**Kick-off: care humanoid robot**

Care homes want help with fetching and carrying: laundry, trays, bottles. Their buildings are laid out for people, so we will build a full-size walking humanoid with two legs, two arms and a head. Plan for 4,000 a year.

What it must do:
- Stand 1.32 m tall, with the 29 driven axes that our motion software addresses.
- Weigh no more than 40 kg with its battery, so that two people can lift it.
- Be no wider than 500 mm with its arms hanging, to pass between beds.
- Handle 3 kg in each hand and, with both hands loaded, rise from a squat on two feet.
- Run for 2 hours on one charge at an average of 210 W. Our chargers suit a 46.8 V supply. A carer changes the battery without tools, and it must stay in place in a fall, taken as 50 g.
- Work indoors, dry, at 10 to 35 °C.
- Meet ISO 13482. Anyone beside it must be able to cut the power to all drives.
- Allow a faulty joint to be exchanged on site with hand tools.

What it must fit:
- Lidar, 65 × 65 × 60 mm, 265 g, which must see the floor around the robot, and depth camera, 90 × 25 × 25 mm.
- Accessories on four M6 threads in front (pairs 62.4 and 64.5 mm apart, rows 194.2 mm apart) and four behind (pairs 167.2 and 120.9 mm, rows 174.6 mm).
- The test hoist's two M6 eye bolts, DIN 580.

Factory cost should stay under €9,000. We are builders of light machines and assemble by hand. Tooling for any one part may cost at most €40,000.

---

**What the weight asks of the joints**

I budget 35 kg for the robot. With 3 kg in each hand that makes 41 kg, or 402 N. The knee lies 337 mm under the hip. Rising from a squat with the thighs level, each knee needs at most 201 N × 0.337 m = 68 N m. Standing on one leg, the hip's roll axis carries the body 118.5 mm to one side and the other leg, about 7 kg, at 237 mm: about 48 N m. Bent forward, with some 26 kg of upper body 250 mm ahead of the hips, each hip pitch axis needs about 32 N m.

A straight arm has its palm 480 mm from the shoulder. The load takes 29.4 N × 0.48 m = 14 N m, and the arm's own weight about 7 more. At the elbow, 282 mm from the palm, the two come to about 10.6 N m. At the wrist's pitch axis the load alone takes 29.4 × 0.144 = 4.2 N m.

I give each leg six axes, the waist three and each arm seven. That makes 29, so the neck is fixed and the sensors must see enough without turning.

**One drive in three sizes**

A strain-wave reducer would be compact, but 29 of them would eat the €9,000. I choose frameless motors with two planetary stages, all built alike. The leg size is 80 × 60 mm, the arm size 54 × 50 and the wrist size 44 × 39. Nine, sixteen and four of them make 36,000, 64,000 and 16,000 drives a year, enough to pay for good jigs.

The leg motor gives 6.2 N m. At 22.5:1 it serves knee and hip roll, rated 40 and 120 N m at peak. At 14.3:1 it serves hip pitch, hip yaw and waist yaw with 26 and 83. The arm drive gives 9 and 25 N m at 16:1, the wrist drive 2.2 and 5. With 3 kg in the hand and the upper arm hanging, elbow and shoulder pitch need about 11 N m lasting, and an estimated 13 once the wrist has its stronger, heavier drives. These two therefore have 25:1, which gives 9 × 25/16 = 14 N m; their drivers hold the peak at 25, so that one dowel and link suit both ratios. So squatting, bending far forward, standing loaded on one leg and holding 3 kg out are short-time work.

A crossed roller bearing carries each output, so a link that is bolted straight to a drive needs no second bearing. Dowels carry the torque into the link: 120 N m on two 6 mm dowels at 19 mm radius is 3.2 kN each, or 112 MPa in shear. Housings, covers and flanges are turned aluminium. Motors, gears, bearings and encoder magnets are bought.

Each drive is hollow. Cables outside would snag on bedding, and the hip's yaw turns 158° each way. A 5 mm cable passes the leg drive's 8.5 mm tube, with two power cores and an RS-485 pair that run from driver board to driver board.

**Legs that swing lightly**

The two hip pitch drives lie back to back in the pelvis, with their output faces only 134 mm apart, which keeps the hips narrow. Roll and yaw follow, leaning back 10°. The knee drive sits 78 mm behind the yaw axis, and still comes under the hip.

Two drives at the ankle itself would be simplest. But 0.8 kg at 300 mm from the knee is 0.072 kg m² to swing. In the calf, 90 and 151 mm below the knee, the same drives make 0.012. So they work the foot through 36 mm cranks and rods about an unpowered cross. Both help in pitch: 2 × 31/36 × 25 = 43 N m. In roll they give 2 × 17/36 × 25 = 24 N m. A rod at right angles to its crank sees 25/0.036 = 694 N. The longer one, 6 mm steel and 205 mm between its balls, buckles at about 3.1 kN.

The waist tilts in the same way, with two arm drives low in the torso. Two leg drives in series would be stronger, but about 1 kg heavier. The price is that roll and pitch share their travel: 45° of roll or 30° of pitch, not both.

**Links, covers and the tooling limit**

Most links are curved aluminium shells with bores at odd angles. Milling them from solid would turn most of the metal into chips, and die-casting dies with the slides they need would break the €40,000 limit. I have them investment cast in A356 and machine only bores, seats and threads. Split clamps grip the drives, and a key pin sets each one's angle and depth, except at the wrist roll, where a shoulder in the forearm sets the depth. To save tools, both pelvis halves are the same casting, and the upper thigh serves both legs. The ankle cross is cast stainless steel; cranks are milled from 7075.

Covers are ABS, moulded about 2.2 mm thick. The face frame and ankle guards are tougher PC-ABS. Hands are passive rubber gloves over aluminium cores: finger drives would need axes and money that I don't have.

**A battery that fills the chest**

Two hours at 210 W is 420 Wh, and the robot sits down at 5 % charge. Thirteen cells in series and two in parallel give 46.8 V. With 4.5 Ah each they would hold 421 Wh, enough for only 1.9 hours, so I take cells of 5 Ah: 10 Ah and 468 Wh. I lay the pack across the torso in an aluminium box section, which also joins the waist to the shoulders, so no separate spine is needed. The pack slides out under the left arm. Two barbs hold it: about 2.35 kg at 50 g pulls with 1,150 N, or 11.5 MPa on their 100 mm². Their 2 mm tongues take that push off-centre, and their bending and buckling have still to be worked out.

Power board and computers sit on the box's rear wall. The computers give off 40 W. Two fans move an estimated 2 l/s through their fins, which warms the air by 40/(1.2 × 1005 × 0.002) = 17 K.

In the head the lidar hangs upside down, so that its dome looks at the floor, and the camera looks 48° down through a smoked face.

**Building and mending it**

Drives are finished on the bench. Then the order is pelvis, hips, thighs, shins with their feet, waist, torso frame, electronics, shells, head, battery and arms. Cables are threaded with bare contacts, which click into their plugs afterwards. For service, the round caps peel off, the flange screws come out and the clamp opens.

**Against the brief**

Height is met at 1,320 mm, and so are the 29 axes. Mass is budgeted at 35 kg of the 40 allowed, and has to be added up piece by piece with brakes and stronger wrists. Width is met with the elbows bent: 373 mm with the upper arms hanging and the forearms held forward. Hands hanging straight down would meet the thighs. The width with straight arms held clear of them is still to be measured against the 500 mm; may the elbows stay bent between beds?

The 3 kg in each hand is missed in carrying and to be tested in lifting: it allows short, slow lifts only, and a load on the palm needs the hands held out level. The wrist is the worst place, with about 4.9 of its 5 N m used once its own weight is counted and the hand is turned to its worst angle. The wrist needs arm drives, 9 N m lasting against some 5.6, as they lengthen it by about 15 mm. Its forks and body have to be worked out anew round them. Elbow and shoulder pitch have 14 N m lasting, against an estimated 13 with the upper arms hanging, so their heat is to be tested; holding 3 kg straight out stays short-time work. With the upper arms hanging, two loaded arms ask 26 N m of the waist's pitch, which has 2 × 26/24 × 9 = 20 lasting, so its drives need the 25:1 gears too, for 30. The hands don't close, so a load lies on the palm or is held between both; grasping a bottle with one hand is missed. A tray with bottle wells must hook onto both hands, but someone else has to fill it; will the buyer accept that? Leaning fully with both loaded arms held out takes about all that the waist has, so the controller draws the arms in. The legs manage the squat, with 68 of 120 N m at the knee, above the rated 40; with both hands loaded it waits for the stronger wrists. On one foot, the ankle can push from 43/402 = 107 mm ahead of its axis, not from the toe at 139.

Running time isn't shown yet; new cells give 46.8 × 10 × 0.95/210 = 2.1 hours until the robot sits down at 5 % charge. That is to be confirmed by a full run at 10 °C, with the brakes drawing their current once it has them. Only 12 W are left for brakes, cold and ageing, so the pack may have to grow. The supply voltage is met, and so is changing the battery without tools, with the left arm held aside. Its hold in a fall is to be tested, and so is running at 35 °C.

Cutting the power from beside the robot is missed: the battery's button cuts every drive, but it lies under the left arm, which covers it when it hangs straight. There are no brakes, so a standing robot then collapses. Red stop buttons on chest and back must cut all drives after a short hard-wired delay for setting both feet down, and each joint that bears weight needs a spring-applied brake. The delay's circuit and the buttons' places have to be worked out, as a fitting on the M6 threads can cover the middle of chest or back. Plugs fill the 14 mm between the hip pitch drives, so the hips must grow wider for their brakes. ISO 13482 can't be met before that, and is then to be tested. Joint exchange needs only hand tools, but rethreading a limb's cable is slow, and the time is to be tested.

Lidar and camera fit; how much floor the lidar sees past hoop, neck and shoulders is to be tested. The M6 patterns are met, though the front threads lie under closed skin until someone drills it. The hoist is met: two eye bolts of 75 kg each for 35 kg.

Cost is not costed. Planetary gears, three drive sizes, shared castings and passive hands serve it. The tooling limit is not costed either; investment casting serves it, but chest and back need large moulds. Both limits need quotes before release.

Some limits stay with the controller. The torso ends the arm's inward roll early, and hanging arms meet the hips at about 38° of waist roll. With ankle pitch and roll both at their ends, a rod can brush the fork: a shared limit for the two must be worked out, or the fork cut back.

**Open points**

The model that follows still lacks:
- stop buttons, tray and, within the 5 kg left, brakes, the wider hips for them, stronger wrists and the waist's 25:1 gears: release waits for these

design.py (build123d, millimetres) builds the pieces and their assembly, and ends with product, the parts list, where each made piece names the folder of its shop programs. Its other words: bodies: what moves as one, the first standing still; joins: how the copies of a body hold; joints: a tree, each at 0 in the pose drawn; loops: pins that close a linkage; couples: gears, screws, belts and cables; cables: drawn only; order: each copy with the way it comes from, and how far; show: about six seconds of the product at work; yearly: how many are made in a year; spec: the ratings, loads, sizes and flows of such a product; drives: what moves each axis; tools: tool points with their payload; balances: it walks, flies, swims or balances. Part 1 of 5:

FILE: design.py
"""A 1.32 m biped humanoid with 29 driven axes.

Each link is drawn in its own frame: X forward, Y to the robot's left, Z up. Left links are drawn; right ones are the same piece or its mirror image."""

import math
from bisect import bisect
from collections import defaultdict, namedtuple
from contextlib import contextmanager
from functools import cache
from itertools import accumulate

from build123d import *


X, Y, Z = Vector(1, 0, 0), Vector(0, 1, 0), Vector(0, 0, 1)
ORIGIN = Vector(0, 0, 0)
CUT, KEEP = Mode.SUBTRACT, Mode.INTERSECT
FAR = 600  # beyond any piece
BOTH = (1, -1)
DRAFT = 0.8  # degrees, on the moulded covers
TAPER = math.tan(math.radians(DRAFT))
PIN_TAPER = 0.7 * TAPER  # on screw posts and core pins
ROUND = 0.42  # the fullness of an elliptic section; 0.9 is nearly square


# ---------------------------------------------------------------- Drawing aids

def spot(axis, t, a, b):
    """The point at t along an axis, with a and b on the other two in the order x, y, z."""
    return Vector(*{"x": (t, a, b), "y": (a, t, b), "z": (a, b, t)}[axis])


def frame(at, z, x):
    return Plane(origin=at, x_dir=x, z_dir=z).location


def point(place, *at):
    return (place * Pos(*at)).position


def way(place, along):
    return point(place, along) - place.position


def polar(radius, degrees):
    return radius * math.cos(math.radians(degrees)), radius * math.sin(math.radians(degrees))


def block(x0, x1, y0, y1, z0, z1):
    return Solid.make_box(abs(x1 - x0), abs(y1 - y0), abs(z1 - z0), Plane((min(x0, x1), min(y0, y1), min(z0, z1))))


def rod(d, start, end):
    run = Vector(end) - Vector(start)
    return Solid.make_cylinder(d / 2, run.length, Plane(origin=start, z_dir=run))


def drum(axis, d, lo, hi, a=0, b=0):
    return rod(d, spot(axis, lo, a, b), spot(axis, hi, a, b))


def peg(axis, d, tip, root, a=0, b=0, taper=TAPER):
    """A moulded boss or core pin: d across at its tip, and drafted toward its root."""
    return Solid.make_cone(d / 2, d / 2 + taper * abs(root - tip), abs(root - tip),
                           Plane(origin=spot(axis, tip, a, b), z_dir=spot(axis, root - tip, 0, 0)))


def rounded(corners, radii, closed):
    """Lines and arcs along a row of corners: (start, end) or (start, middle, end)."""
    turns = []
    for k, (here, radius) in enumerate(zip(corners, radii)):
        if not radius or not closed and k in (0, len(corners) - 1):
            turns.append((here,))
            continue
        back, on = (corners[k - 1] - here).normalized(), (corners[(k + 1) % len(corners)] - here).normalized()
        half = math.radians(back.get_angle(on)) / 2
        leg = radius / math.tan(half)
        turns.append((here + back * leg, here + (back + on).normalized() * (radius / math.sin(half) - radius), here + on * leg))
    runs = []
    for turn, following in zip(turns, turns[1:] + turns[:1] * closed):
        runs += [turn] * (len(turn) == 3) + [(turn[-1], following[0])] * ((turn[-1] - following[0]).length > 1e-6)
    return runs


def outline(axis, corners, level):
    """A closed line of corners (a, b) or (a, b, radius), square to an axis."""
    runs = rounded([spot(axis, level, *c[:2]) for c in corners], [c[2] if len(c) > 2 else 0 for c in corners], True)
    return Wire([Edge.make_line(*run) if len(run) == 2 else Edge.make_three_point_arc(*run) for run in runs])


def prism(axis, corners, lo, hi):
    return Solid.extrude(Face(outline(axis, corners, lo)), spot(axis, hi - lo, 0, 0))


def slab(axis, a0, a1, b0, b1, radius, lo, hi):
    return prism(axis, [(a0, b0, radius), (a1, b0, radius), (a1, b1, radius), (a0, b1, radius)], lo, hi)


def funnel(axis, a0, a1, b0, b1, radius, wide, narrow, taper=TAPER):
    """A slab with draft, which has these sizes at its wide end."""
    ends = [outline(axis, [(a0 + k, b0 + k, radius), (a1 - k, b0 + k, radius), (a1 - k, b1 - k, radius), (a0 + k, b1 - k, radius)], level)
            for level, k in ((wide, 0), (narrow, taper * abs(narrow - wide)))]
    return Solid.make_loft(ends, ruled=True)


def turned(profile):
    """A profile of (diameter, z) or (diameter, z, radius), revolved about Z."""
    return Solid.revolve(Face(outline("y", [(c[0] / 2, *c[1:]) for c in profile], 0)), 360, Axis.Z)


def ring(bore, outside, z0, z1):
    return turned([(bore, z0), (outside, z0), (outside, z1), (bore, z1)])


def sector(inner, outer, y0, y1, start, sweep):
    """A part of a ring about Y, between two radii; its angles run from Z toward X."""
    return Rot(0, start, 0) * Solid.revolve(Face(outline("x", [(y0, inner), (y1, inner), (y1, outer), (y0, outer)], 0)), sweep, Axis.Y)


def curve(poles):
    """A closed smooth line inside a polygon of poles."""
    return Wire([Edge.make_bspline(poles, range(len(poles) + 1), 3, periodic=True)])


def eased(rows, count):
    """Rows on curves that pass through the given ones and never overshoot them, closer where the outline turns."""
    gap = lambda p, q: math.hypot(q[0] - p[0], max(abs(v - u) for u, v in zip(p[1:], q[1:])))
    steps = [gap(p, q) for p, q in zip(rows, rows[1:])]
    rates = [[(v - u) / h for u, v in zip(p, q)] for p, q, h in zip(rows, rows[1:], steps)]
    slopes = [rates[0], *([2 * u * v / (u + v) if u * v > 0 else 0 for u, v in zip(p, q)] for p, q in zip(rates, rates[1:])), rates[-1]]
    marks = [0, *accumulate(h ** 0.6 for h in steps)]
    out = []
    for i in range(count):
        s = marks[-1] * i / (count - 1)
        k = min(bisect(marks, s), len(steps)) - 1
        t, h = (s - marks[k]) / (marks[k + 1] - marks[k]), steps[k]
        out.append([(1 + 2 * t) * (1 - t) ** 2 * u + t * (1 - t) ** 2 * h * p + t * t * (3 - 2 * t) * v + t * t * (t - 1) * h * q
                    for u, v, p, q in zip(rows[k], rows[k + 1], slopes[k], slopes[k + 1])])
    return out


def skin(axis, sections, count=None):
    """A smooth solid through sections (t, [poles (a, b)])."""
    rows = eased([[t, *(v for pole in poles for v in pole)] for t, poles in sections], count or min(max(2 * len(sections), 8), 26))
    return Solid.make_loft([curve([spot(axis, r[0], a, b) for a, b in zip(r[1::2], r[2::2])]) for r in rows])


def oval(a0, a1, b0, b1, full=ROUND):
    """The poles of a section; full may differ at its two ends: (at a0, at a1)."""
    a, b, wide, high = (a0 + a1) / 2, (b0 + b1) / 2, (a1 - a0) / 2, (b1 - b0) / 2
    p, q = full if isinstance(full, tuple) else (full, full)
    unit = [(-p, -1), (0, -1), (q, -1), (1, -q), (1, 0), (1, q), (q, 1), (0, 1), (-p, 1), (-1, p), (-1, 0), (-1, -p)]
    return [(a + wide * u, b + high * v) for u, v in unit[-2:] + unit[:-2]]


def drafted(a0, a1, b0, b1, full):
    """An oval whose flanks lean in toward a1, for a half that leaves its mould that way."""
    a, b = (a0 + a1) / 2, (b0 + b1) / 2
    return [(u, v - math.copysign(1.5 * TAPER, v - b) * (u - a) * (abs(v - b) > 0.499 * (b1 - b0))) for u, v in oval(a0, a1, b0, b1, full)]


def edged(a0, a1, b0, b1, full):
    """A section that is round at a0, and at a1 has a crowned face between two blended edges; full: (at a0, the face's share of the width)."""
    a, b, wide, high = (a0 + a1) / 2, (b0 + b1) / 2, (a1 - a0) / 2, (b1 - b0) / 2
    p, e = full
    half = [(-1, p), (-p, 1), (0, 1), (0.45, 0.6 + 0.48 * e), (0.8, e + 0.1), (0.9, e), (0.94, e - 0.13), (1, 0.4 * e)]
    return [(a + wide * u, b - high * v) for u, v in [(-1, -p), (-1, 0), *half, *((u, -v) for u, v in half[:0:-1])]]


def closing(row, depth, in_a, in_b, full=None):
    """Rows that round an end off: over depth, the section draws in by in_a and in_b on each side."""
    t, a0, a1, b0, b1, *rest = row
    turns = [math.radians(d) for d in (0, 22, 44, 64, 82)]
    return [(t + depth * math.sin(u) / math.sin(turns[-1]), a0 + in_a * (f := 1 - math.cos(u)), a1 - in_a * f, b0 + in_b * f, b1 - in_b * f,
             *([full] if full and u > 0.5 else rest)) for u in turns]


def hull(axis, rows, wall=0, count=None, shape=oval):
    """A smooth solid through rows (t, a0, a1, b0, b1, fullness). With wall: the room inside it, open at both ends."""
    rows = sorted(rows)
    if wall:
        near = [(rows[max(k - 1, 0)], rows[min(k + 1, len(rows) - 1)]) for k in range(len(rows))]
        rows = [(r[0], *(r[i] + (1 if i % 2 else -1) * wall * min(math.hypot(1, (q[i] - p[i]) / (q[0] - p[0])), 2) for i in range(1, 5)), *r[5:])
                for r, (p, q) in zip(rows, near)]
    return skin(axis, [(r[0], shape(*r[1:])) for r in rows], count)


def creased(runs):
    """A solid of smooth runs of sections, with a crease where one run meets the next."""
    return Solid(Shell([Face(runs[0][0]), *(face for run in runs for face in Shell.make_loft(run).faces()), Face(runs[-1][-1])])).fix()


def mirrored(part):
    with BuildPart() as other:
        add(mirror(part, about=Plane.XZ, mode=Mode.PRIVATE))
    return other.part


# ---------------------------------------------------------------- Holes, seats and bores

Screw = namedtuple("Screw", "pitch clear head pocket")
SCREWS = {2.5: Screw(0.45, 2.9, 4.5, 5.2), 3: Screw(0.5, 3.4, 5.5, 6.2), 4: Screw(0.7, 4.5, 7, 7.8), 5: Screw(0.8, 5.5, 8.5, 9.4),
          6: Screw(1, 6.6, 10, 11)}
STOCK, CRADLE_STOCK = 0.4, 0.6  # left on a cast bore, and on a half bore that is milled, a side
TAPPED_POST, TAPPED_CORE = 5.4, 2.1  # a moulded post for an ST2.9 screw, and its hole at the screw's tip

# What is machined into a piece, from at along a direction. kind: drill, tap (to depth), tap through, ream, dowel (reamed to depth), bore, seat (a flat recess),
# or cradle (a half bore that lies along Y and is depth long, milled from its open side).
Work = namedtuple("Work", "kind at along d depth sink", defaults=(0,))


def placed(place, works):
    return [w._replace(at=point(place, w.at), along=way(place, w.along)) for w in works]


def reflected(works):
    flip = lambda v: Vector(v.X, -v.Y, v.Z)
    return [w._replace(at=flip(w.at), along=flip(w.along)) for w in works]


def tap_drill(work):
    """Diameter and depth of the hole under a thread."""
    pitch = SCREWS[work.d].pitch
    return round(work.d - pitch, 2), work.depth + (3 * pitch if work.kind == "tap" else 0)


def cutters(works):
    """The room that the tools leave."""
    out = []
    for w in works:
        if w.kind == "cradle":
            out.append(drum("y", w.d, w.at.Y - w.depth / 2, w.at.Y + w.depth / 2, w.at.X, w.at.Z))
            continue
        mouth = [(w.sink, 0), (w.d, (w.sink - w.d) / 2)] if w.sink else [(w.d, 0)]
        foot = [(w.d, w.depth), (0, w.depth)]
        if w.kind == "tap":
            core, depth = tap_drill(w)
            foot = [(w.d, w.depth), (core, w.depth), (core, depth), (0, depth + 0.3 * core)]
        if w.kind == "dowel":
            foot = [(w.d, w.depth + 0.5), (w.d - 0.2, w.depth + 0.5), (w.d - 0.2, w.depth + 1.2), (0, w.depth + 1.2 + 0.18 * w.d)]
        out.append(Plane(origin=w.at, z_dir=w.along).location * turned([(0, 0), *mouth, *foot]))
    return out


def cored(works):
    """The bores as they are cast."""
    return cutters(w._replace(d=w.d - 2 * CRADLE_STOCK) for w in works if w.kind == "cradle") + [
        rod(w.d - 2 * STOCK, w.at, w.at + w.along * w.depth) for w in works if w.kind == "bore"]


def machined(blank, works):
    with BuildPart() as piece:
        add(blank)
        add(cutters(works), mode=CUT)
    return piece.part


# ---------------------------------------------------------------- Drives
# Z is the drive's axis, z = 0 its output face

NOSE = 2  # the flange stands this far out of the case
PILOT = 1  # and this deep in its link
BOND = 0.04  # play of a bonded seat
PRESS = 0.02
STUD_PLAY = 0.1  # of the carrier's studs in the flange; retaining compound fills it
ROLLER_FIT = 0.005  # the flange in its crossed roller bearing (k5); the outer ring's seat is J7. Both rings are clamped by their faces
BALL_PLAY = 0.02  # of the bonded rotor bearings on their ground shaft; the sun's press fit takes up half of it
PROUD = 0.1  # a clamped ring stands this far out of its seat
NUT, NUT_PITCH = 2.5, 0.5  # length and pitch of the ring nut behind the output bearing
BOARD_GAP = 2.2  # between the windings and the driver board
CODE_GAP = 1.6  # between the encoders' magnets and the board, of which the chips take 0.9
KEY_HEIGHT = 2  # a key pin stands this far out of the case, in its link
LEAD_IN = 0.3
PIN_SLIP = 0.05  # a dowel is pressed into one piece, and slips into the other
SUNK = 0.5  # dowels and the carrier's studs lie this far under the face
STATOR_PIN, STATOR_PIN_SUNK = (2, 3), 0.2  # it stands through the housing's wall into the stator's keyway
BOARD_NOTCH, BOARD_NOTCH_DEPTH = 3, 0.9  # in the board's edge, round a nose on the stator


class Drive:
    """One size of joint drive: frameless motor, two planetary stages, crossed roller bearing, two encoders, driver board."""

    def __init__(self, name, case, length, lip, roller, gears, shield, stator, ball, sun, tube, thread, bolts, pins, dowels, key, codes, board, cover,
                 plug, cable):
        self.name, self.case, self.length, self.cable = name, case, length, cable
        self.roller_bore, self.roller_outside, roller_width = roller
        self.gear_outside, self.gear_pitch, gear_length = gears
        self.stator_outside, self.stator_bore, stator_length, self.winding = stator
        self.ball_bore, self.ball_outside, self.ball_width = ball
        self.sun_bore, self.sun_shank = sun
        self.tube_outside, self.tube_bore, self.flare = tube
        self.thread, self.pitch = thread
        self.bolt_count, self.bolt, self.bolt_circle, self.stud = bolts
        self.dowel_count, self.dowel, self.dowel_length = dowels
        self.pin, self.pin_length, self.pin_angles = pins
        self.key, self.key_angles = key
        self.key_length = (case - self.gear_outside) / 2 + KEY_HEIGHT
        self.output_code, self.output_code_length, self.rotor_code_bore, self.rotor_code, self.poles = codes
        self.board_thickness, self.cover_wall = board, cover
        self.plug_depth, self.plug_width = plug
        self.head = self.roller_bore + 5  # the output flange
        self.roller_split = (self.roller_bore + self.roller_outside) / 2
        self.boss = self.ball_outside + 3  # of the end shield
        self.board_outside = self.stator_outside - 0.2
        self.notch = (self.board_outside + BOARD_NOTCH) / 2 - BOARD_NOTCH_DEPTH  # its centre from the axis
        self.plug_inner = self.tube_bore / 2 + 0.6  # the two sockets lie either side of the cable's hole
        self.plug_outer = self.plug_inner + self.plug_depth
        self.window = round(math.hypot(2 * self.plug_outer, self.plug_width) + 1)
        self.nut_thread, self.nut_bore = self.gear_outside - 0.5, self.roller_split + 1
        self.roller_top = -NOSE - lip
        self.roller_foot = self.roller_top - roller_width
        self.nut_foot = self.roller_foot - NUT
        self.gear_foot = self.roller_foot - gear_length
        self.key_level = (self.nut_foot + self.gear_foot) / 2
        self.shield_foot = self.gear_foot - shield
        self.ball_top = self.gear_foot - 1
        self.ball_foot = self.ball_top - 2 * self.ball_width
        self.stator_top = self.shield_foot - 0.5
        self.stack_top = self.stator_top - self.winding
        self.stator_foot = self.stator_top - stator_length
        self.stack_foot = self.stator_foot + self.winding
        self.board_top = self.stator_foot - BOARD_GAP
        self.board_foot = self.board_top - board
        self.thread_top = self.board_top + 0.5
        self.tube_end = self.board_top + CODE_GAP
        self.lead = -length - cable / 2 - 0.7  # level at which the cable leaves the plug
        self.plug_top = self.lead - cable / 2 - 0.3
        self.hood = self.board_foot - 1  # level at which the through plug grips its cable

    def bolt_places(self):
        return [polar(self.bolt_circle / 2, (k + 0.5) * 360 / self.bolt_count) for k in range(self.bolt_count)]

    def pin_places(self):
        """They carry the torque from the flange to its link, and let it fit one way only."""
        return [polar(self.bolt_circle / 2, angle) for angle in self.pin_angles]

    def key_places(self):
        """A pin in one of these holes clocks the case in its clamp and sets it lengthwise; z looks outward from its inner end.
        The spare holes let one drive serve every joint of its size; those on the forearm stay in view"""
        return [Rot(0, 0, angle) * frame((self.gear_outside / 2, 0, self.key_level), X, Y) for angle in self.key_angles]

    def stator_pin_place(self):
        """It clocks the stator, and with it the board and its sockets, alike in every drive; z looks outward from its inner end."""
        return frame((0, self.case / 2 - STATOR_PIN_SUNK - STATOR_PIN[1], self.stack_foot + 2.5), Y, X)

    def dowel_places(self):
        """They key the ring gear to the housing; z looks outward from a dowel's inner end."""
        first = frame((0, self.case / 2 - SUNK - self.dowel_length, self.key_level), Y, X)
        return [Rot(0, 0, k * 360 / self.dowel_count) * first for k in range(self.dowel_count)]


BIG = Drive("Leg", case=80, length=60, lip=2, roller=(50, 66, 8), gears=(72, 64, 16), shield=2.5, stator=(75, 54, 20, 2.5), ball=(15, 24, 5),
            sun=(10.6, 12.6), tube=(10, 8.5, 3), thread=(77, 0.75), bolts=(6, 5, 38, 8), pins=(6, 12, (120, 240)), dowels=(2, 5, 6),
            key=(6, (0, 40, 180, -40)), codes=(18, 2.5, 42, 50, 28), board=1.6, cover=1.5, plug=(7, 14), cable=5)
SMALL = Drive("Arm", case=54, length=50, lip=1.5, roller=(35, 46, 5), gears=(48, 42, 12), shield=1.5, stator=(50, 31, 20, 2.5), ball=(10, 19, 5),
              sun=(6.5, 8.2), tube=(6, 5, 2.5), thread=(51, 0.5), bolts=(4, 4, 25, 7), pins=(5, 10, (180,)), dowels=(1, 3, 4),
              key=(4, range(0, 360, 60)), codes=(13, 1.8, 24, 30, 20), board=1.2, cover=1.2, plug=(5, 10), cable=3.5)
WRIST = Drive("Wrist", case=44, length=39, lip=1.5, roller=(25, 36, 5), gears=(38, 33, 11), shield=1.5, stator=(40, 24, 10, 1.5), ball=(8, 12, 3.5),
              sun=(4.9, 6.3), tube=(4.5, 3.7, 2), thread=(41, 0.5), bolts=(4, 3, 17, 5), pins=(3, 8, (180,)), dowels=(1, 3, 4),
              key=(3, (140, -140)), codes=(10, 1.5, 18, 23, 20), board=1.2, cover=1.2, plug=(4, 8), cable=2.5)
COOLING_GROOVES, GROOVE_WIDTH, GROOVE_DEPTH = [-25 - 2 * k for k in range(5)], 1, 0.5  # they show on the forearm
FLARE = 5  # the flange's cable mouth is this much wider than the tube
SPANNER_HOLE, NUT_HOLE = 2.5, 1.2


def revolved(profile):
    with BuildPart() as piece:
        with BuildSketch(Plane.XZ):
            Polygon(*[(d / 2, z) for d, z in profile], align=None)
        revolve(axis=Axis.Z)
    return piece.part


def sleeve(bore, outside, z0, z1):
    return revolved([(bore, z0), (outside, z0), (outside, z1), (bore, z1)])


def race(bore, outside, z0, z1, inner_edge=0.0, outer_edge=0.0):
    """A ring whose seated edges are chamfered."""
    lo, hi = sorted((z0, z1))
    inner = [(bore + 2 * inner_edge, hi), (bore, hi - inner_edge), (bore, lo + inner_edge),
             (bore + 2 * inner_edge, lo)] if inner_edge else [(bore, hi), (bore, lo)]
    outer = [(outside - 2 * outer_edge, lo), (outside, lo + outer_edge), (outside, hi - outer_edge),
             (outside - 2 * outer_edge, hi)] if outer_edge else [(outside, lo), (outside, hi)]
    return revolved(inner + outer)


def housing_lines(d):
    """Outside from the rear forward, and inside from the rear forward."""
    c, lip, gears, roller = LEAD_IN, d.roller_split + 1.5, d.gear_outside + BOND, d.roller_outside
    shoulder = d.roller_foot + PROUD
    outside = [(d.case - 2 * c, -d.length), (d.case, -d.length + c), (d.case, -NOSE - c), (d.case - 2 * c, -NOSE)]
    inside = [(d.thread, -d.length), (d.thread, d.thread_top), (d.stator_outside + BOND, d.thread_top), (d.stator_outside + BOND, d.stack_top),
              (gears + 2 * c, d.stack_top), (gears, d.stack_top + c), (gears, d.nut_foot), (d.nut_thread, d.nut_foot), (d.nut_thread, shoulder),
              (roller + 2 * c, shoulder), (roller, shoulder + c), (roller, d.roller_top), (lip, d.roller_top), (lip, -NOSE)]
    return outside, inside


def housing_works(d):
    dowel, wall, pin = d.dowel_length + SUNK, d.key_length - KEY_HEIGHT, STATOR_PIN[1] + STATOR_PIN_SUNK
    return [*(w for place in d.dowel_places() for w in placed(place, [Work("ream", Z * dowel, -Z, d.dowel, dowel)])),
            *(w for place in d.key_places() for w in placed(place, [Work("ream", Z * wall, -Z, d.key, wall + 2)])),
            *placed(d.stator_pin_place(), [Work("ream", Z * pin, -Z, STATOR_PIN[0], pin + 1)])]


def make_housing(d):
    outside, inside = housing_lines(d)
    with BuildPart() as housing:
        add(revolved(outside + inside[::-1]))
        if d is SMALL:
            add([ring(d.case - 2 * GROOVE_DEPTH, d.case + 1, z, z - GROOVE_WIDTH) for z in COOLING_GROOVES], mode=CUT)
    return machined(housing.part, housing_works(d))


def nut_works(d):
    return [Work("drill", Vector(0, s * (d.nut_bore / 2 + 1.4), d.nut_foot), Z, NUT_HOLE, NUT) for s in BOTH]


def make_ring_nut(d):
    """It presses the output bearing's outer ring against the housing's lip."""
    return machined(sleeve(d.nut_bore, d.nut_thread, d.roller_foot, d.nut_foot), nut_works(d))


def flange_works(d):
    """The carrier's tapped studs stand in the first holes, so a link's screws clamp the bearing between flange and carrier."""
    return [Work("ream", Vector(*p, 0), -Z, size, -d.roller_foot) for size, places in ((d.stud, d.bolt_places()), (d.pin, d.pin_places()))
            for p in places]


def make_flange(d):
    c, bore, spigot, foot = LEAD_IN, d.tube_outside, d.roller_bore + ROLLER_FIT, d.roller_foot + PROUD
    return machined(revolved([(bore + FLARE, 0), (d.head - 2 * c, 0), (d.head, -c), (d.head, d.roller_top), (spigot, d.roller_top),
                              (spigot, foot + c), (spigot - 2 * c, foot), (bore + 2 * c, foot), (bore, foot + c), (bore, -d.flare)]), flange_works(d))


def make_shield(d):
    c, rim, seat = LEAD_IN, d.gear_outside, d.ball_outside + BOND
    return revolved([(d.ball_outside - 2, d.gear_foot), (rim - 2 * c, d.gear_foot), (rim, d.gear_foot - c), (rim, d.shield_foot),
                     (d.boss, d.shield_foot), (d.boss, d.ball_foot),
                     (seat + 2 * c, d.ball_foot), (seat, d.ball_foot + c), (seat, d.ball_top), (d.ball_outside - 2, d.ball_top)])


def make_shaft(d):
    c, seat, hub, collar, bore = 0.2, d.ball_bore - BALL_PLAY, d.ball_bore - BOND, d.ball_bore + 1.5, d.sun_shank - PRESS
    return revolved([(bore, d.gear_foot), (collar, d.gear_foot), (collar, d.ball_top), (seat, d.ball_top), (seat, d.ball_foot), (hub, d.ball_foot),
                     (hub, d.stack_foot + c), (hub - 2 * c, d.stack_foot), (bore, d.stack_foot)])


def make_tube(d):
    """Ground, and pressed into the flange until it is flush with the mouth's floor."""
    return sleeve(d.tube_bore, d.tube_outside + PRESS, -d.flare, d.tube_end)


def cover_works(d):
    return [Work("drill", Vector(0, s * d.case / 4, -d.length), Z, SPANNER_HOLE, d.cover_wall) for s in BOTH]


def cover_skirt(d):
    return round(0.9 * d.thread)


def make_cover(d):
    skirt, floor = cover_skirt(d), -d.length + d.cover_wall
    return machined(revolved([(d.window, -d.length), (d.thread, -d.length), (d.thread, d.board_foot), (skirt, d.board_foot), (skirt, floor),
                              (d.window, floor)]), cover_works(d))


def make_driver(d):
    with BuildPart() as board:
        with BuildSketch():
            Circle(d.board_outside / 2)
            Circle(d.tube_bore / 2, mode=CUT)
            with Locations((d.notch, 0)):
                Circle(BOARD_NOTCH / 2, mode=CUT)
        extrude(amount=d.board_thickness)
    return board.part


def plug_body(d, side):
    """A keyed plug in the board's socket on that side of the cable's hole."""
    x0, x1 = sorted((side * d.plug_inner, side * d.plug_outer))
    with BuildPart() as plug:
        add(slab("z", x0, x1, -d.plug_width / 2, d.plug_width / 2, 1.2, d.plug_top, d.board_foot))
        add(block((x0 + x1) / 2 - 0.6, (x0 + x1) / 2 + 0.6, d.plug_width / 2 - 0.8, FAR, -FAR, -d.length), mode=CUT)  # its key
    return plug.part


def make_through_plug(d):
    """Its hood lies over the hole and clamps the cable that comes through the drive, so no twist reaches a contact."""
    with BuildPart() as plug:
        add(plug_body(d, -1))
        add(slab("z", -d.plug_inner - 2, d.plug_inner - 0.3, -d.plug_inner, d.plug_inner, 1.2, d.plug_top, d.hood))
    return plug.part


def make_roller_outer(d):
    return race(d.roller_split + 0.1, d.roller_outside, d.roller_top, d.roller_foot, outer_edge=LEAD_IN)


def make_roller_inner(d):
    return race(d.roller_bore, d.roller_split - 0.1, d.roller_top, d.roller_foot, inner_edge=LEAD_IN)


def make_ball_outer(d):
    return race(d.ball_bore + 0.32 * (d.ball_outside - d.ball_bore) + 0.1, d.ball_outside, 0, d.ball_width, outer_edge=0.2)


def make_ball_inner(d):
    return race(d.ball_bore, d.ball_bore + 0.32 * (d.ball_outside - d.ball_bore), 0, d.ball_width, inner_edge=0.2)


def make_gear_ring(d):
    with BuildPart() as gear:
        add(race(d.gear_pitch, d.gear_outside, d.nut_foot, d.gear_foot, outer_edge=LEAD_IN))
        add([place * drum("z", d.dowel, 0, d.dowel_length) for place in d.dowel_places()], mode=CUT)
    return gear.part


def gear_levels(d):
    """The sun's diameter, and the levels of the output plate, the slow planets, the middle plate and the fast planets."""
    span = d.nut_foot - d.gear_foot
    return d.sun_shank + 2, [d.roller_foot, *(d.nut_foot - span * f for f in (0.02, 0.52, 0.62, 0.96))]


def make_gear_carrier(d):
    """Both carriers with their planets, as one body and without teeth"""
    sun, (top, slow, middle, fast, foot) = gear_levels(d)
    planet, orbit = (d.gear_pitch - sun) / 2 - 0.3, (d.gear_pitch + sun) / 4
    with BuildPart() as carrier:
        add([ring(d.sun_bore, d.roller_bore + 4, top, slow), ring(d.sun_bore, sun - 1, slow, middle), ring(d.sun_bore, 2 * orbit + 6, middle, fast)])
        for z0, z1, turn in ((slow, middle, 0), (fast, foot, 0.5)):
            add([drum("z", planet, z0, z1, *polar(orbit, (k + turn) * 120)) for k in range(3)])
        add([Pos(*p) * ring(d.bolt, d.stud - STUD_PLAY, top, -SUNK) for p in d.bolt_places()])
    return carrier.part


def make_gear_sun(d):
    """Without its teeth, and without the knurl on its shank"""
    sun, levels = gear_levels(d)
    return revolved([(d.sun_bore, levels[3] - 0.3), (sun, levels[3] - 0.3), (sun, d.gear_foot), (d.sun_shank, d.gear_foot),
                     (d.sun_shank, d.ball_foot), (d.sun_bore, d.ball_foot)])


def make_stator(d):
    """The stack with its keyway, its end windings, and the potted rim with the phase terminals on which the board lies."""
    coil, throat, rim, way = d.gear_outside - 2.5, d.stator_bore + 2, d.stator_outside - 0.5, STATOR_PIN[0] / 2 + 0.05
    with BuildPart() as stator:
        add(revolved([(throat, d.stator_top), (coil, d.stator_top), (coil, d.stack_top), (d.stator_outside - 2 * LEAD_IN, d.stack_top),
                      (d.stator_outside, d.stack_top - LEAD_IN), (d.stator_outside, d.stack_foot), (rim, d.stack_foot),
                      (rim, d.board_top), (d.stator_outside - 3, d.board_top), (d.stator_outside - 3, d.stator_foot),
                      (throat, d.stator_foot), (throat, d.stack_foot),
                      (d.stator_bore, d.stack_foot), (d.stator_bore, d.stack_top), (throat, d.stack_top)]))
        add(block(-way, way, d.stator_pin_place().position.Y - 0.15, FAR, d.stack_foot, d.stator_top), mode=CUT)
        add(drum("z", BOARD_NOTCH - 0.2, d.board_top, d.board_foot + 0.2, 0, d.notch) & drum("z", rim, -FAR, 0))
    return stator.part


def make_rotor(d):
    """A magnet bell that reaches over the end shield's bearings; a lip on its back centres the encoder ring."""
    outside, hub, web = d.stator_bore - 1, d.ball_bore + 1.5, min(d.stack_foot + 2.5, d.ball_foot - 0.5)
    bell, lip = max(d.boss + 1, outside - 11), d.rotor_code_bore - BOND
    return revolved([(bell, d.stack_top), (outside, d.stack_top), (outside, d.stack_foot), (lip, d.stack_foot), (lip, d.stack_foot - 1),
                     (lip - 2, d.stack_foot - 1), (lip - 2, d.stack_foot), (d.ball_bore, d.stack_foot), (d.ball_bore, d.ball_foot),
                     (hub, d.ball_foot), (hub, web), (bell, web)])


def make_rotor_code(d):
    """It has as many poles as the motor, so it gives the electrical angle, and its field is under 0.2 mT at the output's chip."""
    return sleeve(d.rotor_code_bore, d.rotor_code, d.stack_foot, d.tube_end)


def make_output_code(d):
    """Two poles. Its chip lies under its rim, in 50 to 95 mT; the rotor's chip lies far outside it."""
    return sleeve(d.tube_outside + PRESS + BOND, d.output_code, d.tube_end + d.output_code_length, d.tube_end)


# ---------------------------------------------------------------- How links meet drives

GRIP = 4  # of a link under its flange screws
SPLIT = 0.3  # each half of a clamp stands this far back from the axis

# A clamp's frame has z along the drive and x toward the cap. span: its screws from the axis; seat: their heads from the split.
# faces: z of the drive's output face, where its key pin stands in the cap and not in the cradle.
Clamp = namedtuple("Clamp", "drive outside width screw span stations seat length faces", defaults=((),))
HIP_CLAMP = Clamp(BIG, 90, 48, 4, 44.5, (-8, 8), 10, 20)  # hip roll and knee
THIGH_CLAMP = Clamp(BIG, 96, 31, 4, 43.8, (-8, 8), 12, 20)
BAND_CLAMP = Clamp(BIG, 96, 13, 4, 43.8, (0,), 12, 20)
ARM_ROLL_FACE, WRIST_FACE = 25, 20.5
SHOULDER_CLAMP = Clamp(SMALL, 71, 44, 3, 31, (-11, 11), 8, 14, (ARM_ROLL_FACE,))
TORSO_CLAMP = Clamp(SMALL, 61, 26, 3, 30, (-8, 8), 8, 14)
TILT_CLAMP = Clamp(SMALL, 61, 32, 3, 30, (-9, 9), 8, 14)
WRIST_CLAMP = Clamp(WRIST, 55, 44, 2.5, 24.6, (-6, 6), 6, 12, (-WRIST_FACE,))


def flange_seat(d, grip=GRIP, sink=0):
    """In the frame of a drive's output face: the link's pilot recess, screw holes and pin holes."""
    hole = d.pin + PIN_SLIP
    return [Work("seat", Vector(0, 0, -PILOT), Z, d.head + 0.05, PILOT),
            *(Work("drill", Vector(*p, grip if sink else 0), -Z if sink else Z, SCREWS[d.bolt].clear, grip + PILOT * bool(sink), sink)
              for p in d.bolt_places()),
            *(Work("ream", Vector(*p, grip), -Z, hole, grip + PILOT) if sink else Work("dowel", Vector(*p, 0), Z, hole, grip) for p in d.pin_places())]


def key_hole(d, face, out, toward, wall=None):
    """For the key pin of a drive whose output face lies at face and looks out; wall: the hole goes through one so thick."""
    depth = wall + 1 if wall else KEY_HEIGHT + 0.8
    return placed(frame(face, out, toward), [Work("drill", Vector(d.case / 2 - 0.5, 0, d.key_level), X, d.key + 0.1, depth)])


def screw_well(d, top):
    """The recess in which the flange screws lie, and the cable hole in its floor."""
    return turned([(0, -PILOT - 1), (d.cable + 8, -PILOT - 1), (d.cable + 8, GRIP), (well(d), GRIP), (well(d), top), (0, top)])


def well(d):
    return d.bolt_circle + SCREWS[d.bolt].pocket + 1.6


def cable_groove(d, reach):
    """It leads the cable from the flange's middle along +x."""
    return block(0, reach, -d.cable / 2 - 1, d.cable / 2 + 1, -PILOT - 1, 2 * d.cable + 1)


def clamp_spots(c):
    return [(s * c.span, z) for s in BOTH for z in c.stations]


def clamp_lugs(c, side, reach):
    r = SCREWS[c.screw].pocket / 2 + 0.8
    return [slab("x", s * c.span - r, s * c.span + r, c.stations[0] - r, c.stations[-1] + r, r, side * SPLIT, side * reach) for s in BOTH]


def clamp_bore(c, over=1):
    return Work("bore", Vector(0, 0, c.width / 2 + over), -Z, c.drive.case, c.width + 2 * over)


def clamp_threads(c):
    return [Work("tap", Vector(-SPLIT, *p), -X, c.screw, c.length - c.seat + 1.5 * SCREWS[c.screw].pitch) for p in clamp_spots(c)]


def thread_reach(c):
    return c.length - c.seat + 5 * SCREWS[c.screw].pitch + 3


def cap_works(c):
    wall = (c.outside - c.drive.case) / 2
    return [clamp_bore(c), *(Work("drill", Vector(c.seat, *p), -X, SCREWS[c.screw].clear, c.seat) for p in clamp_spots(c)),
            *(w for z in c.faces for w in key_hole(c.drive, Z * z, Z * z, X, wall if wall < 4 else None))]


def barrel(outside, width, edge):
    return turned([(0, -width / 2), (outside, -width / 2, edge), (outside, width / 2, edge), (0, width / 2)])


@cache
def cap_casting(c):
    with BuildPart() as cap:
        add(barrel(c.outside, c.width, 0 if c in (THIGH_CLAMP, BAND_CLAMP) else 1.5))
        add(block(SPLIT, FAR, -FAR, FAR, -FAR, FAR), mode=KEEP)
        if c.outside < 2 * c.span + SCREWS[c.screw].head:
            add(clamp_lugs(c, 1, c.seat))
        add([drum("x", SCREWS[c.screw].pocket, c.seat, FAR, *p) for p in clamp_spots(c)], mode=CUT)
        add([block(c.seat, FAR, y, 2 * y, z - SCREWS[c.screw].pocket / 2, z + SCREWS[c.screw].pocket / 2) for y, z in clamp_spots(c)], mode=CUT)
        add(cored(cap_works(c)), mode=CUT)
    return cap.part


def make_cap(c):
    return machined(cap_casting(c), cap_works(c))


CAP_DISC = 1.5  # thickness of the round caps over the flange screws


def make_disc(d):
    with BuildPart() as disc:
        with BuildSketch():
            Circle(d / 2)
        extrude(amount=CAP_DISC)
    return disc.part


def disc_recess(d, level):
    return drum("z", d + 0.8, level, level + 30)


# ---------------------------------------------------------------- Pelvis
# Its origin lies on the waist's axis, 6 under the waist drive's output face.

WAIST_FACE = 6
HIP_DROP, HIP_FACE = 102.5, 67  # the hip pitch axis, and its output face from the middle
HIP_TILT = 10  # the roll and yaw axes lean back by this
PELVIS_TOP, PELVIS_BARREL, PELVIS_HALF = -27, 88, 60
PELVIS_NECK, PELVIS_NECK_TOP = 87, -3
# Under the rear cover a board parts the trunk into the leads of both legs and of the sensor. Its plugs look in through a framed window
PELVIS_PAD, PELVIS_WINDOW, PELVIS_FRAME = 47, (15, -93, -55.5), 4.5  # x of the frame's face; the window's half width, z0, z1
PELVIS_BOARD, PELVIS_BOARD_Z, PELVIS_BOARD_HOLES = (52, 42, 1.6), -74.5, [(s * 21, 0) for s in BOTH]
PELVIS_SOCKETS = {"trunk": (0, -1, "Pelvis trunk plug"), "left": (0, 12, "Pelvis plug"), "right": (0, -12.7, "Pelvis plug"), "sensor": (10, 12, "Sensor plug")}  # x, y
PELVIS_PLUGS = {"Pelvis trunk plug": (11, 24, 0), "Pelvis plug": (11, 11, 2), "Sensor plug": (9, 5, 0)}
BOARD_CORNER = 3
PELVIS_SCREWS = [(48.5, -41), (50, -55.5), (14, -146.2)]  # y, z
PELVIS_LUG, PELVIS_COVER_SCREW = 14, (8, 51)
SHELL = 2.2  # wall of the covers
PELVIS_ROWS = [*closing((-33.5, -56, 56, -62, 62, 0.72), 6.8, 6, 6), (-48, -59.5, 59.5, -64.5, 64.5, 0.75), (-68, -61, 61, -65, 65, 0.76), (-98, -60, 60, -61, 61, 0.66),
               (-120, -55, 55, -54, 54, 0.6), (-138, -44, 44, -45, 45, 0.6),
               (-149, -31, 31, -36, 36, 0.62), (-154, -18, 18, -29, 29, 0.66), (-155.5, -8, 8, -24, 24, 0.7)]
PELVIS_ROOM = [(-28.6, -50.5, 50.5, -56.5, 56.5, 0.72), (-31, -52.8, 52.8, -58.8, 58.8, 0.72), (-35, -54.1, 54.1, -60.1, 60.1, 0.72),
               (-48, -57.3, 57.3, -62.3, 62.3, 0.75), (-68, -58.8, 58.8, -62.8, 62.8, 0.76),
               (-98, -57.7, 57.7, -58.7, 58.7, 0.66), (-119.5, -52.8, 52.8, -51.8, 51.8, 0.6),
               (-136.5, -42.3, 42.3, -43.2, 43.2, 0.6), (-147.2, -29.8, 29.8, -34.5, 34.5, 0.62), (-152, -17.5, 17.5, -27.5, 27.5, 0.7),
               (-153.3, -8, 8, -23, 23, 0.72)]
HIP_OPENING = [(0, 29), (PELVIS_BARREL + 2, 29), (106, 36, 14), (112, 50, 60), (112, 90), (0, 90)]  # diameter and y of the one sweep round a hip
# The facet beside it: z, y and x of its crease, and how far it falls back for each millimetre outward
PELVIS_FACET = [(-68, 45, 60.5, 0.55), (-80, 43, 57.7, 0.62), (-95, 34, 57.9, 0.58), (-110, 28, 56, 0.57), (-125, 23, 51.3, 0.63), (-138, 24, 41.6, 0.74),
                (-149, 25, 31, 0.8)]


def pelvis_works():
    return [Work("bore", Vector(0, 0, PELVIS_NECK_TOP + 1), -Z, BIG.case, PELVIS_NECK_TOP + 1.5 - WAIST_FACE + BIG.length),
            *(Work("bore", Vector(0, s * (PELVIS_HALF + 1), -HIP_DROP), -Y * s, BIG.case, PELVIS_HALF + 2) for s in BOTH),
            *(Work("tap through", Vector(0, y, z), X, 5, PELVIS_LUG) for y, z in PELVIS_SCREWS),
            *(Work("drill", Vector(PELVIS_LUG, -y, z), -X, SCREWS[5].clear, PELVIS_LUG) for y, z in PELVIS_SCREWS),
            *key_hole(BIG, Z * WAIST_FACE, Z, X, 4), *(w for s in BOTH for w in key_hole(BIG, (0, s * HIP_FACE, -HIP_DROP), Y * s, X, 4)),
            *(Work("tap", Vector(PELVIS_PAD, y, PELVIS_BOARD_Z + z), -X, 3, 6.5) for y, z in PELVIS_BOARD_HOLES),
            *(Work("tap", Vector(PELVIS_COVER_SCREW[0], s * PELVIS_COVER_SCREW[1], PELVIS_TOP - SHELL), -Z, 3, 7) for s in BOTH)]


@cache
def pelvis_half_casting():
    """Front and rear are the same piece: a half of a T of tubes, which clamps three drives."""
    wide, low, high = PELVIS_WINDOW
    with BuildPart() as half:
        add([drum("y", PELVIS_BARREL, -PELVIS_HALF, PELVIS_HALF, 0, -HIP_DROP),
             turned([(0, -HIP_DROP), (PELVIS_NECK, -HIP_DROP), (PELVIS_NECK, PELVIS_NECK_TOP, 1.2), (0, PELVIS_NECK_TOP)])])
        lug = [(PELVIS_HALF - 0.5, -70), (PELVIS_HALF - 0.5, PELVIS_TOP - 10), (PELVIS_HALF - 5, PELVIS_TOP - SHELL)]
        add(prism("x", lug + [(-y, z) for y, z in lug[::-1]], 0, PELVIS_LUG))
        add([slab("x", s * PELVIS_SCREWS[2][0] - 6, s * PELVIS_SCREWS[2][0] + 6, PELVIS_SCREWS[2][1] - 4.6, -138, 4, 0, PELVIS_LUG) for s in BOTH])
        add([slab("x", -wide - PELVIS_FRAME, wide + PELVIS_FRAME, low - PELVIS_FRAME, high + PELVIS_FRAME, 8, 25, PELVIS_PAD),
             *(drum("x", 8, 25, PELVIS_PAD, y, PELVIS_BOARD_Z + z) for y, z in PELVIS_BOARD_HOLES)])
        add(block(41, PELVIS_PAD, -11, 11, -HIP_DROP - 12, low))  # pad for the inertial sensor
        add(slab("x", -wide, wide, low, high, 5, 0, FAR), mode=CUT)
        add([block(SPLIT, -FAR, -FAR, FAR, -FAR, FAR), drum("z", BIG.case - 4, -HIP_DROP, 0)], mode=CUT)
        add(cored(pelvis_works()[:1]) + [drum("y", BIG.case - 2 * STOCK, -FAR, FAR, 0, -HIP_DROP)], mode=CUT)
        add(drum("x", SCREWS[5].pocket, PELVIS_LUG, FAR, -PELVIS_SCREWS[2][0], PELVIS_SCREWS[2][1]), mode=CUT)
    return half.part


def make_pelvis_half():
    return machined(pelvis_half_casting(), pelvis_works())


def make_board(sizes, holes):
    with BuildPart() as board:
        with BuildSketch():
            RectangleRounded(*sizes[:2], BOARD_CORNER)
            with Locations(*holes):
                Circle(1.6, mode=CUT)
        extrude(amount=sizes[2])
    return board.part


def pelvis_body(rows, wall=0.0):
    return hull("z", rows, shape=drafted) - [Pos(0, 0, z) * Rot(0, s * DRAFT, 0) * block(-FAR, FAR, -FAR, FAR, 0, s * FAR)
                                             for z, s in ((PELVIS_TOP - wall, 1), (rows[-1][0] + 0.2, -1))]


def pelvis_facets(wall=0.0):
    return [Solid.make_loft([outline("z", [(x - 1.3 * wall + fall * (y - 5), s * 5), (x - 1.3 * wall + fall * (y - 58), s * 58), (100, s * 58), (100, s * 5)], z)
                             for z, y, x, fall in PELVIS_FACET]) for s in BOTH]

def pelvis_openings():
    """The rear half, and the ways for waist and hips."""
    return [block(0.2, -FAR, -FAR, FAR, -FAR, FAR), drum("z", PELVIS_NECK + 1, -50, 0),
            *(frame((0, 0, -HIP_DROP), Y * s, X) * turned(HIP_OPENING) for s in BOTH)]


def pelvis_cover_works():
    return [Work("drill", Vector(PELVIS_COVER_SCREW[0], s * PELVIS_COVER_SCREW[1], PELVIS_TOP), -Z, SCREWS[3].clear, SHELL + 0.5) for s in BOTH]


def pelvis_cover_moulding():
    with BuildPart() as cover:
        add(pelvis_body(PELVIS_ROWS) - pelvis_facets())
        add(pelvis_body(PELVIS_ROOM, SHELL - 0.2) - pelvis_facets(SHELL), mode=CUT)
        for opening in pelvis_openings():
            add(opening, mode=CUT)
    return cover.part


def make_pelvis_cover():
    return machined(pelvis_cover_moulding(), pelvis_cover_works())


# ---------------------------------------------------------------- Hip bracket
# X is the roll axis.

LEG_SIDE = 118.5  # the leg from the robot's middle
PITCH_AT = (5, 30)  # x, z of the hip pitch axis
ROLL_FACE = 32
BRACKET_FACE = HIP_FACE - LEG_SIDE
BRACKET_SEAT = frame((PITCH_AT[0], BRACKET_FACE, PITCH_AT[1]), Y, -X)
BRACKET_CLAMP = frame((PITCH_AT[0], 0, 0), X, Y)
BRACKET_ROWS = [(-50, -18.4, 28.4, 2, 60.5, 0.66), (-36, -18.4, 28.4, -18, 59.5, 0.7), (-18, -18.2, 28.2, -25, 54, 0.8), (1, -18, 28, -25, 50.5, 0.9)]
DRUM_CAP = (84.5, -52.5, -72, -75)  # outside, then the levels of its rim, back and crown in the drive's frame


def hip_bracket_works():
    return (placed(BRACKET_SEAT, flange_seat(BIG)) + placed(BRACKET_CLAMP, [clamp_bore(HIP_CLAMP, 9), *clamp_threads(HIP_CLAMP)])
            + key_hole(BIG, X * ROLL_FACE, X, -Y))


@cache
def hip_bracket_casting():
    with BuildPart() as bracket:
        add(BRACKET_CLAMP * barrel(HIP_CLAMP.outside, HIP_CLAMP.width, 1.5))
        add(hull("y", BRACKET_ROWS))
        add([BRACKET_SEAT * drum("z", 63, -PILOT, 5.5),
             *(BRACKET_CLAMP * lug for lug in clamp_lugs(HIP_CLAMP, -1, thread_reach(HIP_CLAMP)) if (BRACKET_CLAMP * lug).center().Z < 0)])
        add([block(-FAR, FAR, -SPLIT, FAR, -FAR, FAR), *cored(hip_bracket_works())], mode=CUT)
        add([BRACKET_SEAT * drum("z", BIG.cable + 8, -5, 10), BRACKET_SEAT * cable_groove(BIG, 40),
             prism("y", [(-8, 17, 4), (18, 17, 4), (18, 37, 4), (-8, 37, 4)], BRACKET_FACE + GRIP, 0)], mode=CUT)
        add([BRACKET_SEAT * drum("z", SCREWS[5].pocket, GRIP, 60, *p) for p in BIG.bolt_places()], mode=CUT)
        add([BRACKET_SEAT * Rot(0, 0, turn) * block(BIG.bolt_circle / 2, 45, -SCREWS[5].pocket / 2, SCREWS[5].pocket / 2, 6, depth)
             for turn, depth in ((30, 31), (90, 60), (150, 31))], mode=CUT)  # the upper three lie open
    return bracket.part


def make_hip_bracket():
    return machined(hip_bracket_casting(), hip_bracket_works())


def drum_cap_notch():
    return prism("x", [(4.8, -45), (4.3, DRUM_CAP[2] + 3), (-4.3, DRUM_CAP[2] + 3), (-4.8, -45)], 30, 50)


def make_drum_cap():
    """The black cap over the plug of a hip roll or knee drive; its cable comes in along +x."""
    outside, rim, back, crown = DRUM_CAP
    lean = lambda d, z0, z1: (d - 2 * TAPER * (z0 - z1), z1)
    with BuildPart() as cap:
        add(turned([(BIG.case + 0.3, rim), (outside + 0.3, rim), (*lean(outside + 0.3, rim, back), 4), (66, back, 2), (60, crown, 3), (0, crown),
                    (0, crown + 2), (58, crown + 2, 1.5), (64, back + 2, 3),
                    (*lean(BIG.case - 1.5, -BIG.length, back + 2), 1.5), (BIG.case - 1.5, -BIG.length), lean(BIG.case + 0.3, rim, -BIG.length)]))
        add(drum_cap_notch(), mode=CUT)
    return cap.part


# ---------------------------------------------------------------- Upper thigh
# X is the roll axis; the same piece serves both legs.

YAW_AT = (25, -125)  # x of the yaw axis, z of its output face
THIGH_SEAM = YAW_AT[1] + 1.8
UPPER_THIGH_SEAT = frame((ROLL_FACE, 0, 0), X, -Z)
UPPER_THIGH_CLAMP = frame((YAW_AT[0], 0, THIGH_SEAM + THIGH_CLAMP.width / 2), Z, -X)
UPPER_THIGH_ROWS = [(41.5, 0, 54, -7, 7, (0.6, 0.6)), (39, -4, 60, -16.5, 16.5, (0.6, 0.6)), (32, -9, 68, -28, 28, (0.6, 0.62)),
                    (19, -14, 74.5, -38.5, 38.5, (0.6, 0.66)), (0, -19, 79, -44, 44, (0.5, 0.7)),
                    (-35, -23, 83, -47, 47, (0.45, 0.72)), (-80, -23, 82, -48, 48, (ROUND, 0.72)), (THIGH_SEAM, -23, 76, -48, 48, (ROUND, 0.72))]
UPPER_THIGH_ROOM = [(37.5, 2, 51, -7, 7, (0.6, 0.6)), (29.5, -6, 65, -25, 25, (0.6, 0.62)), (18, -11, 71, -35, 35, (0.6, 0.66)),
                    (0, -16, 75.5, -40.5, 40.5, (0.5, 0.7)), (-35, -20, 79.5, -43.5, 43.5, (0.45, 0.72)),
                    (-80, -20, 78.5, -44.5, 44.5, (ROUND, 0.72)), (THIGH_SEAM + THIGH_CLAMP.width, -20, 77, -44.5, 44.5, (ROUND, 0.72))]
HIP_DISC, HIP_DISC_AT = 52, Pos(75.5, 0, 0) * Rot(0, 80, 0)
BRACKET_SWEEP = 53  # radius that the hip bracket needs
THIGH_CABLE_X = 55


def upper_thigh_works():
    bore = Work("bore", Vector(0, 0, -THIGH_CLAMP.width / 2 - 1), Z, BIG.case, THIGH_CLAMP.width + 2)
    return (placed(UPPER_THIGH_SEAT, flange_seat(BIG)) + placed(UPPER_THIGH_CLAMP, [bore, *clamp_threads(THIGH_CLAMP)])
            + key_hole(BIG, (YAW_AT[0], 0, YAW_AT[1]), -Z, X))


@cache
def upper_thigh_casting():
    with BuildPart() as room:
        add(hull("z", UPPER_THIGH_ROOM, shape=edged))
        add([drum("x", well(BIG) + 7, 0, FAR), drum("x", 62, 0, ROLL_FACE + GRIP + 3)], mode=CUT)
    with BuildPart() as thigh:
        add(hull("z", UPPER_THIGH_ROWS, shape=edged))
        add(room.part, mode=CUT)
        add([block(YAW_AT[0] + SPLIT, -FAR, -FAR, FAR, -FAR, FAR),
             prism("y", [(ROLL_FACE - PILOT, 60), (ROLL_FACE - PILOT, -BRACKET_SWEEP + 5, 6), (YAW_AT[0] - 2, -BRACKET_SWEEP - 4), (0, 60)],
                   -60, 60)], mode=CUT)
        add([*cored(upper_thigh_works()), UPPER_THIGH_SEAT * screw_well(BIG, 60), HIP_DISC_AT * disc_recess(HIP_DISC, 0)], mode=CUT)
        add(block(ROLL_FACE + 8, THIGH_CABLE_X + 5, -5, 5, -15, -34), mode=CUT)
    return thigh.part


def make_upper_thigh():
    return machined(upper_thigh_casting(), upper_thigh_works())


# ---------------------------------------------------------------- Lower thigh
# Z is the yaw axis, z = 0 the yaw drive's output face.

KNEE_AT = (-78, -176.5)
KNEE_FACE = 27.5
BAND_FOOT = PILOT - BAND_CLAMP.width
THIGH_BAND = frame((0, 0, PILOT - BAND_CLAMP.width / 2), Z, -X)
KNEE_CLAMP = frame((KNEE_AT[0], 0, KNEE_AT[1]), Y, -X)
LOWER_THIGH_ROWS = [(PILOT, -48, 50.5, -48, 48, (ROUND, 0.72)), (-15, -47.5, 47.5, -47, 47, (ROUND, 0.72)),
                    (-60, -45, 34.5, -42.5, 42.5, (0.48, 0.72)), (-110, -47, 13.5, -37.5, 37.5, (0.56, 0.72)),
                    (-150, -63, -8, -33, 33, (0.7, 0.72)), (-185, -82, -30, -29, 29, (0.6, 0.72)), (-205, -84, -45, -24, 24, (0.62, 0.7))]
LOWER_THIGH_ROOM = [(BAND_FOOT + 2, -37, 37, -37, 37, (ROUND, 0.45)), (BAND_FOOT - 2, -37.5, 37.5, -37.5, 37.5, (ROUND, 0.45)),
                    (-26, -43.4, 40.5, -42.3, 42.3, (0.44, 0.7)), (-60, -41.8, 31, -39.3, 39.3, (0.48, 0.72)),
                    (-110, -43.7, 9.8, -34.3, 34.3, (0.56, 0.72)), (-128, -47.5, 0, -27, 27, (0.6, 0.72)), (-140, -53, -6, -21, 21, (0.6, 0.7)),
                    (-165, -60, -25, -19, 19, (0.6, 0.7))]
KNEE_RECESS = 43.5  # radius in which the thigh is as narrow as its barrel
KNEE_STOP = 3  # degrees past straight, where a boss in the shin lands on a dog on the knee's barrel
KNEE_DOG_FACE, KNEE_DOG_SWEEP = 152, 16  # degrees from straight up toward the front, with the leg upright
KNEE_DOG = (BIG.case / 2 + 2, 50.5, 0, 22.5)  # radii, y
STRIP_AT = frame((0, -39.6, -57), (0.02, -1, -0.105), (1, 0.02, 0))  # the cable strip's seat: x forward, y up
STRIP_OUTLINE = [(11, 0, 2), (-9, 0, 2), (-20, -45, 120), (-42, -84, 2), (-27, -97, 2), (-2, -50, 140)]
STRIP_SCREWS = [(-1, -13), (-17, -60), (-29, -84)]
STRIP_THICKNESS = 2
THIGH_WAY = [Vector(-33, -10, -112), Vector(-52, KNEE_FACE + BIG.lead, -146.5)]  # of the cable to the knee's plug
THIGH_EXIT, THIGH_SLEEVE = Plane(origin=(THIGH_WAY[0] + THIGH_WAY[1]) / 2, z_dir=THIGH_WAY[1] - THIGH_WAY[0]).location, (5.5, 10, 14)  # bore, outside, length
EXIT_NOTCH = (-4.5, 4.5, 2.5, 18, 2, 0, 12)  # it blunts the lip over that slanting hole: across, along the hole, radius, up
HUB_HOLE, HUB_WELL = 20, 64
HUB_DOWEL, HUB_DOWEL_AT = (5, 14), (26, 20, -6.6)  # four of them key the hub to thigh and band; the inner end of one
HUB_DOWELS = [frame((a * HUB_DOWEL_AT[0], b * HUB_DOWEL_AT[1], HUB_DOWEL_AT[2]), X * a, Y) for a in BOTH for b in BOTH]


def band_works(side):
    """The dowels' holes in the thigh (1) or in the band's cap (-1)."""
    mouth = math.sqrt((BIG.case / 2) ** 2 - (HUB_DOWEL_AT[1] + HUB_DOWEL[0] / 2) ** 2) - HUB_DOWEL_AT[0]
    return [w for place in HUB_DOWELS if place.position.X * side > 0
            for w in placed(place, [Work("drill", Z * mouth, Z, HUB_DOWEL[0] + 0.1, HUB_DOWEL[1] + 0.5 - mouth)])]


def band_cap_works():
    return cap_works(BAND_CLAMP) + placed(THIGH_BAND.inverse(), band_works(-1))


def make_band_cap():
    return machined(cap_casting(BAND_CLAMP), band_cap_works())


def make_thigh_hub():
    return machined(revolved([(HUB_HOLE, PILOT), (BIG.case - 1, PILOT), (BIG.case, PILOT - 0.5), (BIG.case, BAND_FOOT + 0.5),
                              (BIG.case - 1, BAND_FOOT), (HUB_WELL, BAND_FOOT), (HUB_WELL, -GRIP), (HUB_HOLE, -GRIP)]), thigh_hub_works())


def thigh_hub_works():
    return placed(Rot(180, 0, 0), flange_seat(BIG)) + [w for place in HUB_DOWELS
                                                       for w in placed(place, [Work("ream", Z * 10.5, -Z, HUB_DOWEL[0], 14.5)])]


def lower_thigh_works():
    return (placed(THIGH_BAND, [Work("bore", Vector(0, 0, BAND_CLAMP.width / 2 + 1), -Z, BIG.case, BAND_CLAMP.width + 1), *clamp_threads(BAND_CLAMP)])
            + placed(KNEE_CLAMP, [clamp_bore(HIP_CLAMP, 1), *clamp_threads(HIP_CLAMP)]) + key_hole(BIG, (KNEE_AT[0], KNEE_FACE, KNEE_AT[1]), Y, X)
            + placed(STRIP_AT, [Work("tap", Vector(*p, 0), -Z, 2.5, 6.7) for p in STRIP_SCREWS]) + band_works(1))


@cache
def lower_thigh_room():
    with BuildPart() as room:
        add(hull("z", LOWER_THIGH_ROOM, shape=edged))
        add([STRIP_AT * drum("z", 8, 5, -10.5, *p) for p in STRIP_SCREWS]
            + [STRIP_AT * prism("z", [(15, 4), (-13, 4), (-44, -82), (-24, -99), (2, -50)], -2.6, 9)], mode=CUT)
        add(THIGH_EXIT * drum("z", THIGH_SLEEVE[1], -22, 26))
    return room.part


def thigh_groove():
    """It carries the band's lower edge round the front."""
    z, a0, a1, b0, b1, full = LOWER_THIGH_ROWS[1]
    floor = curve([Vector(a, b, BAND_FOOT - 2) for a, b in edged(a0 + 0.5, a1 - 0.3, b0 + 0.5, b1 - 0.5, full)])
    return block(-5, FAR, -FAR, FAR, BAND_FOOT + 0.8, BAND_FOOT - 0.8) - Solid.extrude(Face(floor), Z * 4)


@cache
def lower_thigh_casting():
    outward = way(THIGH_EXIT, Z)
    with BuildPart() as thigh:
        add(hull("z", LOWER_THIGH_ROWS, shape=edged))
        add(thigh_groove(), mode=CUT)
        add([drum("y", 2 * KNEE_RECESS, s * (HIP_CLAMP.width / 2 + 0.7), s * FAR, *KNEE_AT) for s in BOTH], mode=CUT)
        add([KNEE_CLAMP * barrel(HIP_CLAMP.outside, HIP_CLAMP.width, 1.5),
             *(KNEE_CLAMP * lug for lug in clamp_lugs(HIP_CLAMP, -1, thread_reach(HIP_CLAMP))),
             Pos(KNEE_AT[0], 0, KNEE_AT[1]) * sector(*KNEE_DOG, HIP_TILT + KNEE_DOG_FACE - KNEE_DOG_SWEEP, KNEE_DOG_SWEEP)])
        add([block(KNEE_AT[0] + SPLIT, -FAR, -FAR, FAR, -FAR, FAR), block(SPLIT, -FAR, -FAR, FAR, BAND_FOOT - SPLIT, FAR),
             STRIP_AT * prism("z", STRIP_OUTLINE, 0, 12)], mode=CUT)
        add([*cored(lower_thigh_works())], mode=CUT)
        add(lower_thigh_room(), mode=CUT)
        add(frame(THIGH_EXIT.position, outward, Z.cross(outward)) * slab("y", *EXIT_NOTCH), mode=CUT)
    return thigh.part


def make_lower_thigh():
    return machined(lower_thigh_casting(), lower_thigh_works())


def make_thigh_strip():
    """In the frame of its seat."""
    with BuildPart() as strip:
        add(Pos(-0.3, -1, 0) * prism("z", [(0.98 * x, 0.98 * y, r) for x, y, r in STRIP_OUTLINE], 0, STRIP_THICKNESS))
        add([drum("z", DRUM_CAP[0] + 2, -FAR, FAR, *tuple(point(STRIP_AT.inverse(), KNEE_AT[0], -28, KNEE_AT[1]))[:2]),
             *cutters([Work("drill", Vector(*p, STRIP_THICKNESS), -Z, SCREWS[2.5].clear, STRIP_THICKNESS, 5.6) for p in STRIP_SCREWS])], mode=CUT)
    return strip.part


# ---------------------------------------------------------------- Shin
# Y is the knee's axis.

SHIN, ANKLE_DROP, SOLE = 300, 17.5, 35.5
SHIN_SEAT = frame((0, KNEE_FACE, 0), Y, -Z)
KNEE_DISC, KNEE_DISC_Y = 60, 39.7
KNEE_SWEEP, LUG_SWEEP = 51, 53.5  # radii that the knee's barrel and its lugs need
KNEE_BOSS, KNEE_BOSS_SWEEP = (HIP_CLAMP.outside / 2 + 0.8, 57, 15, 34), 17  # radii, y; it passes beside the clamp's lugs
